We supply pneumatic parts to a large builder of packing and assembly machines, who reopens our prices every year. Their next clamping, pressing and lifting stations need a compact double-acting air cylinder whose rod end takes a tool screw.

1. Volume is 20,000 a year. This is a cheap product: every piece and every minute of work counts.
2. Stroke is 15 mm, +1/-0.
3. Theoretical push is at least 480 N at 6 bar. It must move 25 kg at up to 100 mm/s, and a 1 kg tool at up to 500 mm/s, without stops in the machine. The customer throttles the air.
4. The load runs on a guide of its own, so the rod sees no side load.
5. With the rod in, it must fit a space 52 mm along the rod, 50 mm wide and 56 mm high, as shipped.
6. Mass is at most 200 g, as many of them ride on moving arms.
7. It mounts from either end on a 34 mm square, with M6 screws into threads or M4 screws right through, heads sunk.
8. The tool is held by an M6 screw that reaches up to 11 mm into the rod. A 10 mm spanner must hold the rod meanwhile.
9. It has two G1/8 air connections on the same side, with full thread to at least 7.4 mm below the face, kept clean in shipping.
10. Air is at 1.5 to 10 bar, filtered to 40 micrometres. Proof pressure is 15 bar. Surroundings are at -20 to 70 °C.
11. No position sensing is needed now. A later version will have it and should share this one's outside section. Its switches are 3.4 mm wide and slide in from an end.
12. The customer's fitters must be able to change the moving seals with hand tools.

## Design

**What sets the bore**

Lifting 25 kg takes 25 × 9.81 = 245 N. A moving load should use no more than about 70% of the theoretical force, so I need 350 N at 6 bar, and the brief asks for 480 N standing. A 25 mm bore gives 491 mm² × 0.6 MPa = 295 N, which is too little. A 40 mm bore has plenty, but the mounting holes lie on a 34 mm square, 24.0 mm from the axis. A counterbore for an M4 washer has a radius of about 4.1 mm and would break into a bore of 20 mm radius. So the bore is 32 mm: 804 mm² and 483 N at 6 bar, of which 25 kg uses 51%. With a 12 mm rod the pull is 691 mm² × 0.6 = 415 N. At 10 bar the push is 804 N.

**Fitting it into 52 mm**

The usual build, with ports in two end covers, fails on length. A G1/8 port needs a cover about 14 mm thick. Two of those, 15.3 mm of travel and a 9.5 mm piston come to 53 mm before any rod shows. I put the ports in the barrel, over thin covers. From the front face, the inside adds up as follows: lip 1.6, circlip 1.5, cover flange 4.3, cover spigot 1.8, travel 15.3, piston with bumpers 9.5, rear cover 3.9, rear rim 1.6. That makes 39.5 mm, and 49.5 mm with the rod tip 10 mm out.

The price of this is short guidance. The bush in the front cover and the wear ring on the piston are only 9.5 mm apart, centre to centre, with the rod out. Doubling that would bring the cylinder to 59 mm, over the limit. Since the load has its own guide, I accept it.

The body is 44 mm square. A flat face would lie 6 mm above the bore, and a port drilled 10.2 mm deep would go through. A rib on one side raises the ports by 6 mm, so that their floors stop 0.8 mm above the 34 mm cover seats. Making the whole square bigger would add mass all round and pass 50 mm in width.

**The body**

At 20,000 a year an extrusion die pays. It gives the rib, the switch slots and a rough bore in one go, where solid bar would need each slot milled. A die casting could have the shape too, but pores could open in a honed bore that holds 10 bar. In 6063-T6 the body weighs about 91 g; in steel it would weigh three times that and break the mass limit alone.

Two slots 3.6 mm wide beside the rib take the later switches. The other three faces have channels 2.6 mm deep, which save about 13 g and leave room for flat switches. The wall under a channel is 2.4 mm at the cover seats, so proof pressure gives a hoop stress of only 1.5 × 17 / 2.4 = 11 MPa.

After sawing, the body is turned in one chucking, so that the bore and both seats are concentric. It is then milled, drilled and tapped, tumbled, honed and anodised, with a hard coat in the bore for the seal to run on.

The front end steps down from 35 to 34, 33 and 32 mm. The cover's O-ring is 34.6 mm across as fitted and passes the circlip groove untouched. The piston seal, 32.6 mm free, passes the 2 mm front air hole in the 33 mm step. The rear air hole opens behind the retracted piston's wear ring. The piston seal touches neither hole.

**Holding the covers**

The mounting holes fill the corners, so there is no room for cover screws. The front cover sits behind a 35 × 1.5 circlip, which pliers remove, and all the moving seals then come out that way. The rear cover need never come out. The body's rim is swaged over it, which saves a circlip and its groove. A blind bore would save the cover too, but it could not be extruded or honed right through.

At proof pressure the rear cover carries 908 mm² × 1.5 = 1.36 kN, and the front one less, by the rod's area. The end impact is worse: I allow 3 kN. The lip before the circlip then shears at 3000 / (π × 37 × 1.6) = 16 MPa. DIN 472 asks for a 3 mm lip at the groove's full load; mine is 1.6 mm and saves length. The rear rim is 0.9 mm thick and shears at 3000 / (π × 34 × 0.9) = 31 MPa. 6063-T6 bears both in shear. The rim also bends, at 3000 × 0.45 × 6 / (π × 34 × 0.9²) = 94 MPa with the load midway along its 0.9 mm overhang. Its fatigue life under repeated landings isn't shown: it must be worked out before release, and the rim thickened if it falls short.

Both covers are turned from 6061-T6 bar and anodised. The front one needs 11.7 mm for rod seal, bush and the walls between them, so its boss stands 2.5 mm out of the body.

**Rod and piston**

The rod is bought as C45 bar, already ground, hard chromed and polished to 12 f7. Only its ends and flats are machined. The flats are 7 mm long, as 4 mm would take only a thin spanner once a wide tool lies on the tip. They end 0.5 mm outside the front cover at rest, to keep them from running under the wiper. The hardest landing, which squeezes the bumper by about 0.55 mm, would bring their edge 0.05 mm under it. So the rod must stand out a little further, for which 2.5 mm of length is free; to be tested.

The piston, turned from 6061-T6, is centred on the rod by a 1.5 mm deep socket and held by a countersunk M5 screw with thread locker. Riveting the rod's end would save the screw, but drawn C45 is a poor steel to flare. Drawn up to 5 kN, the screw keeps the joint shut against the 3 kN impact. A small O-ring in the rod's end stops air from leaking past the screw.

An acetal wear ring, 31.9 mm across, keeps the 31.5 mm piston off the bore. It is moulded, as are the bumpers and the port plugs.

**Stopping the piston**

25 kg at 100 mm/s carries 0.125 J, and so does 1 kg at 500 mm/s. I set the limit at 0.15 J. Air cushions would need needle screws and length. A TPU bumper in each piston face, 1 mm proud, does the job. I estimate a squeeze of 0.55 mm and a peak of 3 kN at 10 bar, still to be tested. That leaves 0.45 mm before metal meets. Four slots in each bumper let air in under it. Without them, only 458 of the 804 mm² would push at the start of the outward stroke.

**Bought parts and assembly**

I buy the circlip, the PTFE-lined bush, the rod and piston seals, three O-rings and the screw. There are no cables; valve, throttles and hoses belong to the machine.

1. Push the rear cover in with its O-ring and swage the rim.
2. Lay the small O-ring in the rod's end and screw the piston on; fit bumpers, seal and wear ring.
3. Push them in from the front.
4. Fit bush, rod seal and O-ring to the front cover. Slide it over the rod, with a fitting cone that fills out the flats.
5. Spring in the circlip, test with air, and push in the plugs.

**Against the brief**

- Volume and price: the processes suit 20,000 a year; not costed.
- Stroke: 15.3 mm between unloaded bumpers. Their squeeze at 10 bar, both ends together, must stay within the other 0.7 mm, less the pieces' tolerances; to be tested. Those tolerances, still to be summed, must not shorten the stroke by more than 0.3 mm.
- Push: 483 N, met.
- 25 kg at 100 mm/s: the force is met at 6 bar, with 51% of the push or 59% of the pull; the bumpers are to be tested.
- 1 kg at 500 mm/s: the air in the 2 mm hole moves at 804 / 3.14 × 0.5 = 128 m/s, which is feasible; to be tested. 25 kg at 500 mm/s would need stops in the machine.
- Side load: none is allowed, as the brief permits.
- Space: 49.5 × 44 × 50.8 mm with plugs, in 52 × 50 × 56 mm, met.
- Mass: the pieces as drawn add up to about 162 g, inside the estimate of 180 g and the limit of 200 g; to be weighed.
- Mounting and tool thread: M6 threads at both ends on the 34 mm square, counterbores 5.5 mm deep for an M4 head and washer of 4.5 mm, and 12 mm of thread in the rod for 11 mm; met.
- Spanner: met, as the 7 mm flats take one up to 7 mm thick, even with a wide tool on the tip.
- Ports: both in the rib, with full thread to 7.4 mm below the face and plugs, met.
- Pressure and temperature: proof stresses are low, with about 0.75 × 1.5 × (4.4 / 0.8)² = 34 MPa in the port floors, and the rod and piston seals are rated at 16 bar; free running at 1.5 bar, where the pull is 104 N before friction, and leakage at 15 bar and at both temperatures are to be tested.
- Switches: the slots are there, 3.6 mm wide for 3.4 mm and open at both ends, met. This version has no magnet.
- Seal change: circlip pliers, a 10 mm spanner, a 3 mm hexagon key and the fitting cone, which we pack with each set of spare seals; met. The rear cover's O-ring does not move and stays sealed in for life.

Besides the 0.8 mm under both ports' floors, the thinnest walls round the covers are at the front: 0.7 mm between the port's floor and the seat's lead-in, 0.8 mm from the circlip groove to the port's thread, and 0.9 mm from that groove to the channels. I would watch them all in the proof test.

design.py (build123d, millimetres) builds the pieces and their assembly, and ends with product, the parts list, where each made piece names the folder of its shop programs. Its other words: bodies: what moves as one, the first standing still; joins: how the copies of a body hold; joints: a tree, each at 0 in the pose drawn; holds_by: the pair that keeps a setting, or hand, or load; loose: taken away before the rest moves; flexible: thin and springy; stops: copies that meet at the end of a range; order: each copy with the way it comes from, and how far; show: about six seconds of the product at work; set: formed after fitting; yearly: how many are made in a year; spec: the ratings, loads, sizes and flows of such a product; drives: what moves each axis; tools: tool points with their payload.

FILE: design.py
"""Compact double-acting air cylinder, SDA pattern: bore 32, stroke 15, female rod end."""
import math

from build123d import *


# Ratings
BORE = 32
STROKE = 15
TRAVEL = STROKE + 0.3  # bumper to bumper: the stroke is sold as +1 / -0
WORK_BAR, MOST_BAR, PROOF_BAR = 6, 10, 15
PAYLOAD_KG, TOP_SPEED = 25, 500  # each holds alone; together they are limited by IMPACT_J
IMPACT_J = 0.15  # most energy of motion at either end, at up to 10 bar: 25 kg at 110 mm/s, or 1.2 kg at 500 mm/s
IMPACT_N = 3000  # what a bumper then passes on, squeezed by 0.55

# Body: the extruded section
SIDE = 44
HEIGHT = 50  # over the port rib
LENGTH = 24.5 + STROKE
CORNER = 1.5  # chamfer of the four long edges
DIE_R = 0.4  # every corner of the section
RIB_TOP = 14
RIB_FLANK = 30  # degrees from upright
SLOT_W = 3.6  # sensor slots beside the rib
SLOT_LEAN = 25  # degrees from upright
SLOT_FLOOR = 19.8  # from the axis
SLOT_LIP = 11.5  # from the middle to the lip that narrows a slot's mouth
CHANNEL_W, CHANNEL_DEEP = 16, 2.6  # sensor channel in each of the other three faces
FIN = 1.2  # parts each channel in two
UNDERCUT, UNDERCUT_H = 1, 1.1  # along the channel's floor, for a sensor's foot
RIB_Y = HEIGHT - SIDE / 2  # the rib's top, from the axis

# Body: mounting holes, for an ISO 4762 M4 screw on an ISO 7092 washer right through, or an M6 screw in the thread
HOLE_PITCH = 34
HOLE_D = 5.2
MOUNT_M, MOUNT_DEEP = 6, 16  # thread, and its end from either face
CBORE_D = 8.2
CBORE_DEEP = 5.5  # the same at the rear
HOLE_CHAMFER = 0.2  # at counterbores and ports

# Body: ports, G1/8 to ISO 228, with the 7.4 of full thread that ISO 16030 asks
PORT_FROM_END = 8.5
PORT_D, PORT_PITCH = 9.728, 0.907
PORT_THREAD_DEEP = 8.8  # to the tip of a bottoming tap with 1.5 pitches of lead
PORT_CORE, PORT_DEEP = 8.8, 10.2
PORT_MOUTH, PORT_MOUTH_DEEP = 9.8, 0.5  # takes off the thread's feather edge
AIR_D = 2  # drillings from the ports into the bore
AIR_OFFSETS = (-0.4, 2.2)  # rearwards: into the front relief, and behind the retracted piston
PORTS = (PORT_FROM_END, LENGTH - PORT_FROM_END)
AIR_WAYS = tuple(port + offset for port, offset in zip(PORTS, AIR_OFFSETS))

# Body: cover seats. The front end steps down, so that each seal passes every edge free and is squeezed only on a lead-in.
MOUTH_D, MOUTH_CHAMFER = 35, 0.2  # wider than the fitted O-ring
LIP = 1.6  # from the front face to the circlip; shorter than in DIN 472, it still bears four times IMPACT_N
SEAT_D = 34
SEAT_LEAD, SEAT_LEAD_L = (MOUTH_D - SEAT_D) / 2, 0.9  # 30 degree lead-in for the O-ring, at both seats
RELIEF_D, RELIEF_L = 33, 1.6  # wider than the fitted piston seal; the front air way opens into it
BORE_LEAD_L = 1.4  # 20 degree lead-in for the piston seal, from the relief
REAR_LIP = 1.6  # from the rear face to the rear cover
SWAGE_PUNCH, SWAGE_DEEP, SWAGE_D = 36.8, 0.7, 32.2  # the ring punch, and the rim that it closes

# Circlip DIN 472 35 x 1.5; closed to pass the mouth, it leaves 23.6 clear for the boss and its root
CLIP_T, CLIP_GROOVE, CLIP_SLOT = 1.5, 37, 1.6
CLIP_BACK, CLIP_LUG, CLIP_HOLE, CLIP_GAP = 3.4, 5.4, 2.5, 6.8
CLIP_TURN = -5  # degrees from the rib to its gap

# Covers
COVER_D = SEAT_D - 0.06
COVER_PLAY = 0.2  # lets the circlip in; the air holds the front cover against it
LEAD = 0.3  # edges that go first into a bore
BREAK = 0.2  # edges of turned pieces
ROOT_R = 0.4  # their inside corners
ORING_BORE, ORING_CORD = 31.5, 1.5
ORING_ROOT, ORING_SLOT = 31.6, 2  # 20% squeeze
FRONT_LAND, REAR_LAND = 1.5, 1.1  # outside the O-rings; they carry the covers' load, and the front one reaches past the lead-in
INNER_LAND = 0.8
FRONT_FLANGE = FRONT_LAND + ORING_SLOT + INNER_LAND
REAR_FLANGE = REAR_LAND + ORING_SLOT + INNER_LAND
BOSS_D, BOSS_PROUD = 23, 2.5
BOSS_CHAMFER, BOSS_ROOT_R = 0.4, 0.2  # a small root, which the circlip's lugs clear
SPIGOT_D, SPIGOT_L = 28, 1.8  # the front cover's inner step, round which the air passes
WIPER_D, WIPER_L = 14.2, 0.9
GLAND_D, GLAND_L = 18, 4  # the rod seal's groove
THROAT_D = 12.4  # between the seal and the bush
BUSH_D, BUSH_L, BUSH_JOINT = 14, 6, 0.2  # wrapped bush ISO 3547 12 x 14 x 6

# Rod: piston-rod bar, sold ground, hard chromed 0.02 thick and polished to Ra 0.2
ROD_SIZE = 12
ROD_D = ROD_SIZE - 0.025  # 12 f7
ROD_PROUD = 10  # retracted
ROD_CHAMFER = 0.8
ROD_M = 6
ROD_THREAD_DEEP = 12
ROD_CORE, ROD_CORE_DEEP, DRILL_POINT = 5, 15, 140
ROD_CSK = 6.8
FLATS, FLATS_L = 10, 7  # for a 10 mm spanner, even under a wide tool
ROD_TURN = 50  # degrees from the rib to a flat; the rod is free to turn

# Piston screw ISO 10642 M5 x 12, class 10.9, with thread locker, drawn up to 5 kN
SCREW_M, SCREW_L = 5, 12
SCREW_HEAD, SCREW_KEY, SCREW_KEY_DEEP, SCREW_TIP = 11.2, 3, 2.3, 0.5
SCREW_HOLE = 5.5  # in the piston
SCREW_CORE, SCREW_THREAD_DEEP, SCREW_CORE_DEEP = 4.2, 10.5, 13  # in the rod
SCREW_RING_CORD = 1.5  # O-ring 5 x 1.5 round its shank, between the rod's end and the piston
SCREW_GLAND_D, SCREW_GLAND_DEEP = 8.6, 1.15  # in the rod's end, 23% squeeze

# Piston
PISTON_D = BORE - 0.5
LAND = 1  # beside and between its two grooves
SEAL_ROOT, SEAL_SLOT = 24, 2.5
BAND_ROOT, BAND_SLOT = 29, 2
PISTON_L = 3 * LAND + SEAL_SLOT + BAND_SLOT
POCKET_D, POCKET_DEEP = 21, 1.2  # a bumper's seat in each face
CATCH_D, CATCH_L = 21.8, 0.7  # its undercut
SOCKET_DEEP = 1.5  # 12 H7, centres the piston on the rod
WEB = PISTON_L - 2 * POCKET_DEEP

# Soft pieces
SEAL_W, SEAL_WAIST, SEAL_PRESS = 2.2, 1.4, 0.3  # piston seal; each side stands SEAL_PRESS into its seat
ROD_SEAL_L, ROD_SEAL_LIP = 3.6, 0.8
BAND_D, BAND_W, BAND_GAP, BAND_SCARF = BORE - 0.1, 1.8, 1.5, 30  # wear ring; it bears before the rod can cock in its bush
BUMPER_BORE, BUMPER_PROUD = 14, 1
BUMPER_SLOT, BUMPER_SLOTS = 1.5, 4  # let the air in under a seated bumper
BUMPER_T = POCKET_DEEP + BUMPER_PROUD
PLUG_FLANGE = 10.6
PLUG_WALL = 0.8
PLUG_BORE, PLUG_R = 6.4, 0.6
PLUG_L, PLUG_DRAFT = 5.5, 2
PLUG_TIGHT = 0.2

# Stations along the axis, from the body's front face, with the rod retracted
FRONT_FLANGE_AT = LIP + CLIP_T
FRONT_LEAD_AT = LIP + CLIP_SLOT
FRONT_SHOULDER_AT = FRONT_FLANGE_AT + FRONT_FLANGE + COVER_PLAY
BORE_LEAD_AT = FRONT_SHOULDER_AT + RELIEF_L
FRONT_STOP_AT = FRONT_FLANGE_AT + FRONT_FLANGE + SPIGOT_L
PISTON_AT = FRONT_STOP_AT + TRAVEL + BUMPER_PROUD
ROD_END_AT = PISTON_AT + POCKET_DEEP + SOCKET_DEEP
REAR_SHOULDER_AT = LENGTH - REAR_LIP - REAR_FLANGE
BOSS_L = BOSS_PROUD + FRONT_FLANGE_AT
COVER_L = BOSS_PROUD + FRONT_STOP_AT
ROD_L = ROD_PROUD + ROD_END_AT

FROM_BASE = (Align.CENTER, Align.CENTER, Align.MIN)
FROM_TOP = (Align.CENTER, Align.CENTER, Align.MAX)
FROM_CORNER = (Align.MIN, Align.MIN)


def rims(part, diameter, z):
    """The circular edges of that diameter at that height."""
    return part.edges().filter_by(GeomType.CIRCLE).filter_by(lambda e: abs(2 * e.radius - diameter) < 1e-3 and abs(e.arc_center.Z - z) < 1e-3)


def body_section():
    """Outline of the extrusion, with the rib towards +y."""
    rib_h = HEIGHT - SIDE
    half_channel = (CHANNEL_W - FIN) / 2
    with BuildSketch() as section:
        Rectangle(SIDE, SIDE)
        chamfer(section.vertices(), CORNER)
        with Locations((0, SIDE / 2)):  # port rib
            Trapezoid(RIB_TOP + 2 * rib_h * math.tan(math.radians(RIB_FLANK)), rib_h, 90 - RIB_FLANK, align=(Align.CENTER, Align.MIN))
        with PolarLocations(SLOT_FLOOR, 2, 90 - SLOT_LEAN, 2 * SLOT_LEAN, endpoint=True):  # sensor slots
            Rectangle(2 * rib_h, SLOT_W, align=(Align.MIN, Align.CENTER), mode=Mode.SUBTRACT)
        with Locations(*[(side * (SLOT_LIP + SLOT_W / 2), SIDE / 2) for side in (-1, 1)]):  # their lips
            Rectangle(SLOT_W, SLOT_W, align=(Align.CENTER, Align.MAX))
        with PolarLocations(SIDE / 2 - CHANNEL_DEEP, 3, 180, 180, endpoint=True):  # sensor channels
            with GridLocations(0, FIN + half_channel, 1, 2):
                Rectangle(CHANNEL_DEEP, half_channel, align=(Align.MIN, Align.CENTER), mode=Mode.SUBTRACT)
            with GridLocations(0, CHANNEL_W, 1, 2):
                Rectangle(UNDERCUT_H, 2 * UNDERCUT, align=(Align.MIN, Align.CENTER), mode=Mode.SUBTRACT)
        fillet(section.vertices(), DIE_R)
    return section.sketch


def make_body(swaged=True):
    """Barrel along z, front face at z = 0. Before swaging, the rear seat is open and has a lead-in."""
    bore, relief, seat, mouth = BORE / 2, RELIEF_D / 2, SEAT_D / 2, MOUTH_D / 2
    if swaged:
        rear_rim = [(seat, LENGTH - REAR_LIP), (SWAGE_D / 2, LENGTH - REAR_LIP), (SWAGE_D / 2, LENGTH - SWAGE_DEEP),
                    (SWAGE_PUNCH / 2, LENGTH - SWAGE_DEEP), (SWAGE_PUNCH / 2, LENGTH)]
    else:
        rear_rim = [(seat, LENGTH - SEAT_LEAD_L), (seat + SEAT_LEAD, LENGTH)]
    section = body_section()
    with BuildPart() as body:
        extrude(section, LENGTH)
        with BuildSketch(Plane.XZ):  # bore, cover seats and lead-ins
            Polygon((0, 0), (mouth + MOUTH_CHAMFER, 0), (mouth, MOUTH_CHAMFER), (mouth, FRONT_LEAD_AT),
                    (seat, FRONT_LEAD_AT + SEAT_LEAD_L), (seat, FRONT_SHOULDER_AT), (relief, FRONT_SHOULDER_AT), (relief, BORE_LEAD_AT),
                    (bore, BORE_LEAD_AT + BORE_LEAD_L), (bore, REAR_SHOULDER_AT), (seat, REAR_SHOULDER_AT), *rear_rim, (0, LENGTH), align=None)
        revolve(axis=Axis.Z, mode=Mode.SUBTRACT)
        with Locations((0, 0, LIP)):  # circlip groove
            Cylinder(CLIP_GROOVE / 2, CLIP_SLOT, align=FROM_BASE, mode=Mode.SUBTRACT)
        with Locations(Plane.YX, Plane.XY.offset(LENGTH)):  # mounting holes, from both ends
            with GridLocations(HOLE_PITCH, HOLE_PITCH, 2, 2):
                Hole(HOLE_D / 2, LENGTH)
                Hole(MOUNT_M / 2, MOUNT_DEEP)
                CounterSinkHole(CBORE_D / 2, CBORE_D / 2 + HOLE_CHAMFER, CBORE_DEEP, 90)
        rib_top = Plane((0, RIB_Y, 0), x_dir=(0, 0, 1), z_dir=(0, 1, 0))
        with Locations(rib_top):
            with Locations(*[(at, 0) for at in PORTS]):
                CounterSinkHole(PORT_MOUTH / 2, PORT_MOUTH / 2 + HOLE_CHAMFER, PORT_MOUTH_DEEP, 90)
                Hole(PORT_D / 2, PORT_THREAD_DEEP)
                Hole(PORT_CORE / 2, PORT_DEEP)
            with Locations(*[(at, 0) for at in AIR_WAYS]):
                Hole(AIR_D / 2, RIB_Y)
    return body.part


def make_front_cover():
    """Boss face at z = 0, the inner face at z = COVER_L."""
    with BuildPart() as cover:
        Cylinder(BOSS_D / 2, BOSS_L, align=FROM_BASE)
        with Locations((0, 0, BOSS_L)):
            Cylinder(COVER_D / 2, FRONT_FLANGE, align=FROM_BASE)
            Cylinder(SPIGOT_D / 2, FRONT_FLANGE + SPIGOT_L, align=FROM_BASE)
        fillet(rims(cover, BOSS_D, BOSS_L), BOSS_ROOT_R)
        fillet(rims(cover, SPIGOT_D, BOSS_L + FRONT_FLANGE), ROOT_R)
        with BuildSketch(Plane.XZ):
            with Locations((ORING_ROOT / 2, BOSS_L + FRONT_LAND)):  # O-ring groove
                Rectangle(ORING_CORD, ORING_SLOT, align=FROM_CORNER)
            Rectangle(THROAT_D / 2, COVER_L, align=FROM_CORNER)
            Rectangle(WIPER_D / 2, WIPER_L, align=FROM_CORNER)
            with Locations((0, WIPER_L)):  # rod seal groove
                Rectangle(GLAND_D / 2, GLAND_L, align=FROM_CORNER)
            with Locations((0, COVER_L - BUSH_L)):  # bush seat, H7
                Rectangle(BUSH_D / 2, BUSH_L, align=FROM_CORNER)
        revolve(axis=Axis.Z, mode=Mode.SUBTRACT)
        chamfer(rims(cover, BOSS_D, 0) + rims(cover, SPIGOT_D, COVER_L) + rims(cover, BUSH_D, COVER_L), BOSS_CHAMFER)
        chamfer(rims(cover, COVER_D, BOSS_L + FRONT_FLANGE), LEAD)
        chamfer(rims(cover, COVER_D, BOSS_L) + rims(cover, WIPER_D, 0), BREAK)
    return cover.part


def make_rear_cover():
    """Inner face at z = 0"""
    with BuildPart() as cover:
        Cylinder(COVER_D / 2, REAR_FLANGE, align=FROM_BASE)
        with BuildSketch(Plane.XZ):
            with Locations((ORING_ROOT / 2, INNER_LAND)):  # O-ring groove
                Rectangle(ORING_CORD, ORING_SLOT, align=FROM_CORNER)
        revolve(axis=Axis.Z, mode=Mode.SUBTRACT)
        chamfer(rims(cover, COVER_D, 0), LEAD)
        chamfer(rims(cover, COVER_D, REAR_FLANGE), BREAK)
    return cover.part


def make_rod():
    """Tip at z = 0, the piston's end at z = ROD_L."""
    slope = math.tan(math.radians(DRILL_POINT / 2))
    with BuildPart() as rod:
        Cylinder(ROD_D / 2, ROD_L, align=FROM_BASE)
        chamfer(rims(rod, ROD_D, 0), ROD_CHAMFER)
        chamfer(rims(rod, ROD_D, ROD_L), LEAD)
        with Locations(Plane.YX):  # M6 for the user's tool
            CounterSinkHole(ROD_M / 2, ROD_CSK / 2, ROD_THREAD_DEEP, 90)
            Hole(ROD_CORE / 2, ROD_CORE_DEEP)
        with Locations((0, 0, ROD_CORE_DEEP)):
            Cone(ROD_CORE / 2, 0, ROD_CORE / 2 / slope, align=FROM_BASE, mode=Mode.SUBTRACT)
        with Locations((0, 0, ROD_L)):  # M5 for the piston screw, under its O-ring's gland
            CounterBoreHole(SCREW_M / 2, SCREW_GLAND_D / 2, SCREW_GLAND_DEEP, SCREW_THREAD_DEEP)
            Hole(SCREW_CORE / 2, SCREW_CORE_DEEP)
        with Locations((0, 0, ROD_L - SCREW_CORE_DEEP)):
            Cone(0, SCREW_CORE / 2, SCREW_CORE / 2 / slope, align=FROM_TOP, mode=Mode.SUBTRACT)
        with PolarLocations(FLATS / 2, 2, 90):  # spanner flats
            Box(ROD_SIZE, ROD_SIZE, FLATS_L, align=(Align.MIN, Align.CENTER, Align.MIN), mode=Mode.SUBTRACT)
    return rod.part


def make_piston():
    """Rod side at z = 0"""
    with BuildPart() as piston:
        Cylinder(PISTON_D / 2, PISTON_L, align=FROM_BASE)
        chamfer(piston.edges().filter_by(GeomType.CIRCLE), LEAD)
        with BuildSketch(Plane.XZ):
            with Locations((SEAL_ROOT / 2, LAND)):  # seal groove
                Rectangle(BORE / 2, SEAL_SLOT, align=FROM_CORNER)
            with Locations((BAND_ROOT / 2, 2 * LAND + SEAL_SLOT)):  # wear ring groove
                Rectangle(BORE / 2, BAND_SLOT, align=FROM_CORNER)
            with Locations((0, 0), (0, POCKET_DEEP + WEB)):  # bumper pockets
                Rectangle(POCKET_D / 2, POCKET_DEEP, align=FROM_CORNER)
            with Locations((0, POCKET_DEEP - CATCH_L), (0, POCKET_DEEP + WEB)):  # their undercuts
                Rectangle(CATCH_D / 2, CATCH_L, align=FROM_CORNER)
            with Locations((0, POCKET_DEEP)):  # the rod's socket
                Rectangle(ROD_SIZE / 2, SOCKET_DEEP, align=FROM_CORNER)
        revolve(axis=Axis.Z, mode=Mode.SUBTRACT)
        with Locations((0, 0, POCKET_DEEP + WEB)):
            CounterSinkHole(SCREW_HOLE / 2, SCREW_HEAD / 2, PISTON_L, 90)
        chamfer(rims(piston, ROD_SIZE, POCKET_DEEP), LEAD)
        chamfer(rims(piston, POCKET_D, 0) + rims(piston, POCKET_D, PISTON_L), BREAK)
    return piston.part


def make_wear_ring():
    """Split guide band, standing on z = 0"""
    with BuildPart() as ring:
        with BuildSketch():
            Circle(BAND_D / 2)
            Circle(BAND_ROOT / 2, mode=Mode.SUBTRACT)
            with Locations(Location((0, -(BAND_D + BAND_ROOT) / 4), BAND_SCARF)):  # scarfed gap
                Rectangle(BAND_GAP, 4 * BAND_GAP, mode=Mode.SUBTRACT)
        extrude(amount=BAND_W)
    return ring.part


def make_bumper():
    """Back at z = 0, with the rim that snaps into the piston"""
    with BuildPart() as bumper:
        Cylinder(CATCH_D / 2, CATCH_L, align=FROM_BASE)
        chamfer(rims(bumper, CATCH_D, 0), (CATCH_D - POCKET_D) / 2)
        Cylinder(POCKET_D / 2, BUMPER_T, align=FROM_BASE)
        Hole(BUMPER_BORE / 2)
        with Locations((0, 0, POCKET_DEEP)):
            with PolarLocations((POCKET_D + BUMPER_BORE) / 4, BUMPER_SLOTS, 45):
                Box(POCKET_D - BUMPER_BORE, BUMPER_SLOT, BUMPER_PROUD, align=FROM_BASE, mode=Mode.SUBTRACT)
    return bumper.part


def make_port_plug():
    """Shipping plug for a G1/8 port; the flange lies on z = 0. The collar grips the port's mouth, the shank the thread's crests."""
    collar, shank, bore = (PORT_MOUTH + PLUG_TIGHT) / 2, (PORT_CORE + PLUG_TIGHT) / 2, PLUG_BORE / 2
    lean, neck = math.tan(math.radians(PLUG_DRAFT)), PORT_MOUTH_DEEP + collar - shank
    with BuildPart() as plug:
        with BuildSketch(Plane.XZ) as half:
            Polygon((0, -PLUG_L), (shank - lean * (PLUG_L - neck), -PLUG_L), (shank, -neck),
                    (collar, -PORT_MOUTH_DEEP), (collar, 0), (PLUG_FLANGE / 2, 0), (PLUG_FLANGE / 2, PLUG_WALL),
                    (bore, PLUG_WALL), (bore - lean * PLUG_L, PLUG_WALL - PLUG_L), (0, PLUG_WALL - PLUG_L), align=None)
            fillet(half.vertices().filter_by(lambda v: 0 < v.X < shank + 0.01), PLUG_R)
            fillet(half.vertices().group_by(Axis.X)[-1].sort_by(Axis.Y)[-1], PLUG_WALL / 2)
        revolve(axis=Axis.Z)
    return plug.part


def make_circlip():
    """As sprung into its groove, standing on z = 0, with its gap towards +y."""
    outer = CLIP_GROOVE / 2
    reach, across = outer - CLIP_LUG + CLIP_HOLE, CLIP_GAP / 2 + CLIP_HOLE  # a plier hole from the axis, and from the gap's middle
    turn = math.degrees(math.asin(across / reach))
    with BuildPart() as clip:
        with BuildSketch() as flat:
            Circle(outer + CLIP_BACK)
            with Locations((0, 0.2 * CLIP_BACK)):  # the ring thins towards its lugs
                Circle(outer - 0.8 * CLIP_BACK, mode=Mode.SUBTRACT)
            with Locations(Rot(Z=-turn)):
                with Locations((-CLIP_GAP / 4, outer)):
                    Rectangle(2 * CLIP_HOLE + CLIP_GAP / 2, 2 * CLIP_LUG)
            mirror(about=Plane.YZ)
            Circle(outer, mode=Mode.INTERSECT)
            Rectangle(CLIP_GAP, 2 * outer, align=(Align.CENTER, Align.MIN), mode=Mode.SUBTRACT)
            fillet(flat.vertices(), 0.2 * CLIP_BACK)
            with PolarLocations(reach, 2, 90 - turn, 2 * turn, endpoint=True):
                Circle(CLIP_HOLE / 2, mode=Mode.SUBTRACT)
        extrude(amount=CLIP_T)
    return clip.part


def make_guide_bush():
    """Wrapped bush, standing on z = 0"""
    with BuildPart() as bush:
        Cylinder(BUSH_D / 2, BUSH_L, align=FROM_BASE)
        Hole(ROD_SIZE / 2)
        chamfer(bush.edges().filter_by(GeomType.CIRCLE), BREAK)
        Box(BUSH_D, BUSH_JOINT, BUSH_L, align=(Align.MIN, Align.CENTER, Align.MIN), mode=Mode.SUBTRACT)
    return bush.part


def make_rod_seal():
    """U-cup with a wiper, its lips drawn free. The heel lies on z = 0, the cup opens to +z, the wiper stands out to -z."""
    rod, gland, middle = ROD_SIZE / 2, GLAND_D / 2, (ROD_SIZE + GLAND_D) / 4
    lips = ROD_SEAL_L - BREAK * 2
    with BuildPart() as seal:
        with BuildSketch(Plane.XZ):
            Polygon((rod - SEAL_PRESS / 2, -WIPER_L), (WIPER_D / 2 - 2 * BREAK, -WIPER_L), (WIPER_D / 2, -WIPER_L / 2), (WIPER_D / 2, 0),
                    (gland, 0), (gland, ROD_SEAL_L / 2), (gland + SEAL_PRESS, lips), (gland, ROD_SEAL_L), (gland - ROD_SEAL_LIP, ROD_SEAL_L),
                    (middle + BREAK, ROD_SEAL_L / 2), (middle - BREAK, ROD_SEAL_L / 2),
                    (rod + ROD_SEAL_LIP, ROD_SEAL_L), (rod, ROD_SEAL_L), (rod - SEAL_PRESS, lips), (rod + BREAK, ROD_SEAL_L / 3), (rod + BREAK, 0), align=None)
        revolve(axis=Axis.Z)
    return seal.part


def make_piston_seal():
    """Waisted two-way seal, drawn free, about z = 0. Its two outer beads keep grease between them"""
    inner, outer = SEAL_ROOT / 2 - SEAL_PRESS, BORE / 2 + SEAL_PRESS
    bead = 0.3 * SEAL_W
    with BuildPart() as seal:
        with BuildSketch(Plane.XZ):
            with Locations((inner + SEAL_W / 2, 0)):
                Circle(SEAL_W / 2)
            with Locations(((inner + outer) / 2, 0)):
                Rectangle(outer - inner - 2 * bead, SEAL_WAIST)
            with Locations(*[(outer - bead, side * (SEAL_W / 2 - bead)) for side in (-1, 1)]):
                Circle(bead)
        revolve(axis=Axis.Z)
    return seal.part


def make_cover_o_ring():
    """About z = 0"""
    with BuildPart() as ring:
        Torus((ORING_BORE + ORING_CORD) / 2, ORING_CORD / 2)
    return ring.part


def make_piston_o_ring():
    """About z = 0"""
    with BuildPart() as ring:
        Torus((SCREW_M + SCREW_RING_CORD) / 2, SCREW_RING_CORD / 2)
    return ring.part


def make_piston_screw():
    """The head's top at z = 0, the shank towards -z"""
    with BuildPart() as screw:
        Cylinder(SCREW_M / 2, SCREW_L, align=FROM_TOP)
        chamfer(rims(screw, SCREW_M, -SCREW_L), SCREW_TIP)
        Cone(SCREW_M / 2, SCREW_HEAD / 2, (SCREW_HEAD - SCREW_M) / 2, align=FROM_TOP)
        with BuildSketch():
            RegularPolygon(SCREW_KEY / 2, 6, major_radius=False)
        extrude(amount=-SCREW_KEY_DEEP, mode=Mode.SUBTRACT)
    return screw.part


AXIS_Z = SIDE / 2


def station(x, turn=0):
    """A place on the cylinder's axis, x behind the front face: a piece's z runs to the rear and its y up."""
    return Pos(x, 0, AXIS_Z) * Location(Plane.YZ) * Rot(Z=turn)


if __name__ == "__main__":
    o_ring, bumper, plug = make_cover_o_ring(), make_bumper(), make_port_plug()
    assembly = Compound(children=[
        station(0) * make_body(),  # Body-1
        station(-BOSS_PROUD) * make_front_cover(),  # Front cover-1
        station(REAR_SHOULDER_AT) * make_rear_cover(),  # Rear cover-1
        station(LIP, CLIP_TURN) * make_circlip(),  # Circlip-1
        station(FRONT_STOP_AT - BUSH_L) * make_guide_bush(),  # Guide bush-1
        station(WIPER_L - BOSS_PROUD) * make_rod_seal(),  # Rod seal-1
        station(FRONT_FLANGE_AT + FRONT_LAND + ORING_SLOT / 2) * o_ring,  # Cover O-ring-1
        station(REAR_SHOULDER_AT + INNER_LAND + ORING_SLOT / 2) * o_ring,  # Cover O-ring-2
        station(-ROD_PROUD, -ROD_TURN) * make_rod(),  # Rod-1
        station(PISTON_AT) * make_piston(),  # Piston-1
        station(ROD_END_AT - SCREW_GLAND_DEEP / 2) * make_piston_o_ring(),  # Piston O-ring-1
        station(PISTON_AT + POCKET_DEEP + WEB) * make_piston_screw(),  # Piston screw-1
        station(PISTON_AT + LAND + SEAL_SLOT / 2) * make_piston_seal(),  # Piston seal-1
        station(PISTON_AT + PISTON_L - LAND - (BAND_SLOT + BAND_W) / 2, 180) * make_wear_ring(),  # Wear ring-1
        station(PISTON_AT + POCKET_DEEP) * Rot(X=180) * bumper,  # Bumper-1
        station(PISTON_AT + POCKET_DEEP + WEB) * bumper,  # Bumper-2
        *[Pos(at, 0, HEIGHT) * plug for at in PORTS],  # Port plug
    ])

FRONT, REAR, UP = [-1, 0, 0], [1, 0, 0], [0, 0, 1]
PISTON_AREA = math.pi / 4 * BORE ** 2
PUSH = round(PISTON_AREA * WORK_BAR / 10)

product = {
    "name": "Compact double-acting air cylinder SDA 32 x 15",
    "yearly": 20000,
    "pieces": {
        "Body": {"folder": "body", "material": "aluminium 6063-T6", "finish": "anodised aluminium", "set": True},
        "Front cover": {"folder": "front_cover", "material": "aluminium 6061-T6", "finish": "anodised aluminium"},
        "Rear cover": {"folder": "rear_cover", "material": "aluminium 6061-T6", "finish": "anodised aluminium"},
        "Rod": {"folder": "rod", "material": "steel C45", "finish": "hard chrome"},  # the bar is bought plated
        "Piston": {"folder": "piston", "material": "aluminium 6061-T6", "finish": "aluminium"},
        "Wear ring": {"folder": "wear_ring", "material": "acetal (POM)", "finish": "white plastic", "flexible": True},
        "Bumper": {"folder": "bumper", "material": "TPU", "finish": "#d9a43a plastic"},
        "Port plug": {"folder": "port_plug", "material": "LDPE", "finish": "#3c50dc plastic", "flexible": True},
        "Circlip": {"bought": "bore circlip DIN 472 35 x 1.5, groove 37 x 1.6", "material": "spring steel", "finish": "nickel-plated steel", "grams": 3.3, "flexible": True},
        "Guide bush": {"bought": "wrapped composite bush 12 x 14 x 6", "material": "mild steel strip with sintered bronze and PTFE lining", "finish": "tin-plated steel", "grams": 1.8},
        "Rod seal": {"bought": "pneumatic rod seal with wiper 12 x 18 x 3.6, NBR, 16 bar", "material": "rubber NBR", "finish": "black rubber", "grams": 0.6},
        "Piston seal": {"bought": "pneumatic two-way piston seal 32 x 24 x 2.2, NBR, 16 bar", "material": "rubber NBR", "finish": "black rubber", "grams": 0.9},
        "Cover O-ring": {"bought": "ORING 31.5x1.5", "material": "rubber NBR", "finish": "black rubber"},
        "Piston O-ring": {"bought": "ORING 5x1.5", "material": "rubber NBR", "finish": "black rubber"},
        "Piston screw": {"bought": "ISO10642 M5x12"},
    },
    "bodies": {
        "barrel": ["Body-1"],
        "rod": ["Rod-1", "Piston-1", "Piston O-ring-1", "Piston screw-1", "Piston seal-1", "Wear ring-1", "Bumper-1", "Bumper-2"],
        "front plug": ["Port plug-1"],
        "rear plug": ["Port plug-2"],
    },
    "joins": [
        ["Body-1", "Rear cover-1", "stake"],  # the rim is swaged over the cover all round
        ["Circlip-1", "Body-1", "snap"],
        ["Guide bush-1", "Front cover-1", "press"],
        ["Bumper-1", "Piston-1", "snap"],
        ["Bumper-2", "Piston-1", "snap"],
    ],
    "joints": [
        # The round rod also turns freely, all round and undriven
        {"name": "stroke", "type": "slide", "on": "barrel", "moves": "rod", "at": [0, 0, AXIS_Z], "axis": FRONT, "range": [0, TRAVEL]},
        # The shipping plugs are pulled before the air is connected.
        *[{"name": name, "type": "slide", "on": "barrel", "moves": name, "at": [at, 0, HEIGHT], "axis": UP, "range": [0, 2 * PLUG_L], "loose": True, "holds_by": [copy, "Body-1"]}
          for name, copy, at in zip(("front plug", "rear plug"), ("Port plug-1", "Port plug-2"), PORTS)],
    ],
    "stops": [
        {"joint": "stroke", "at": 0, "between": ["Bumper-2", "Rear cover-1"]},
        {"joint": "stroke", "at": TRAVEL, "between": ["Bumper-1", "Front cover-1"]},
    ],
    # Supply: filtered air at 1.5 to 10 bar from the host machine's 5/2 valve; the rear port extends, the front port retracts. No electrics.
    # The host's meter-out throttles keep the load within IMPACT_J; a load that is both heavy and fast needs stops of its own.
    # Rated at 6 bar and peak at 10 bar are the push; the pull is 415 and 691 N
    "drives": [{"joint": "stroke", "by": ["Body-1", "Piston-1"], "rated": PUSH, "peak": round(PISTON_AREA * MOST_BAR / 10), "speed": TOP_SPEED, "brake": False,
                "end_impact_joules": IMPACT_J, "speed_with_payload": round(1000 * math.sqrt(2 * IMPACT_J / PAYLOAD_KG))}],
    "tools": [{"on": "Rod-1", "at": [-ROD_PROUD, 0, AXIS_Z], "payload_kg": PAYLOAD_KG}],  # moved along the rod on a guide of its own, never hung across it
    "order": [
        {"put": ["Body-1"]},
        {"group": "rear end", "steps": [
            {"put": ["Rear cover-1"]},
            {"put": ["Cover O-ring-2"], "from": FRONT, "travel": 10}]},
        {"put": ["@rear end"], "from": REAR, "travel": 30},  # then the rim is swaged
        {"group": "piston and rod", "steps": [
            {"put": ["Rod-1"]},
            {"put": ["Piston O-ring-1"], "from": REAR, "travel": 8},
            {"put": ["Piston-1"], "from": REAR, "travel": 15},
            {"put": ["Piston screw-1"], "from": REAR, "travel": 20},  # the rod is held by its flats
            {"put": ["Bumper-1"], "from": FRONT, "travel": 38},
            {"put": ["Bumper-2"], "from": REAR, "travel": 20},
            {"put": ["Piston seal-1"], "from": REAR, "travel": 12},
            {"put": ["Wear ring-1"], "from": REAR, "travel": 15}]},
        {"put": ["@piston and rod"], "from": FRONT, "travel": 65},
        {"group": "front end", "steps": [
            {"put": ["Front cover-1"]},
            {"put": ["Guide bush-1"], "from": REAR, "travel": 15},
            {"put": ["Rod seal-1"], "from": FRONT, "travel": 15},
            {"put": ["Cover O-ring-1"], "from": REAR, "travel": 15}]},
        {"put": ["@front end"], "from": FRONT, "travel": 105},  # a fitting cone in the rod's thread fills out the flats for the rod seal
        {"put": ["Circlip-1"], "from": FRONT, "travel": 135},
        {"put": ["Port plug-1", "Port plug-2"], "from": UP, "travel": 15},
    ],
    "show": [
        {"move": {"front plug": 2 * PLUG_L, "rear plug": 2 * PLUG_L}, "seconds": 1},
        {"move": {"stroke": TRAVEL}, "seconds": 1.4},
        {"move": {"stroke": 0}, "seconds": 1.2},
        {"move": {"stroke": TRAVEL}, "seconds": 1.2},
        {"move": {"stroke": 0}, "seconds": 1.2},
    ],
    "spec": {
        "size": [LENGTH + ROD_PROUD, SIDE, HEIGHT + PLUG_WALL],
        "grams": 180,
        "mates": [["Body-1", "G1/8"], ["Body-1", "M6"], ["Body-1", f"holes {HOLE_PITCH}"], ["Rod-1", "M6"]],
        "work": [{"drive": "stroke", "by": "fluid", "out": "stroke", "travel": STROKE, "newtons": round(0.7 * PUSH), "rated": PUSH}],
        "loads": [{"in": "Body-1", "bar": PROOF_BAR}, {"joint": "stroke", "newtons": IMPACT_N}],
        "flows": [
            {"of": "air", "bar": MOST_BAR, "in": [PORTS[1], 0, HEIGHT - PORT_THREAD_DEEP], "out": [REAR_SHOULDER_AT - STROKE / 2, 0, AXIS_Z], "open": {"stroke": TRAVEL}, "bore": AIR_D},
            {"of": "air", "bar": MOST_BAR, "in": [PORTS[0], 0, HEIGHT - PORT_THREAD_DEEP], "out": [FRONT_STOP_AT + STROKE / 2, 0, AXIS_Z + ROD_SIZE], "open": {"stroke": 0}, "bore": AIR_D},
        ],
    },
}
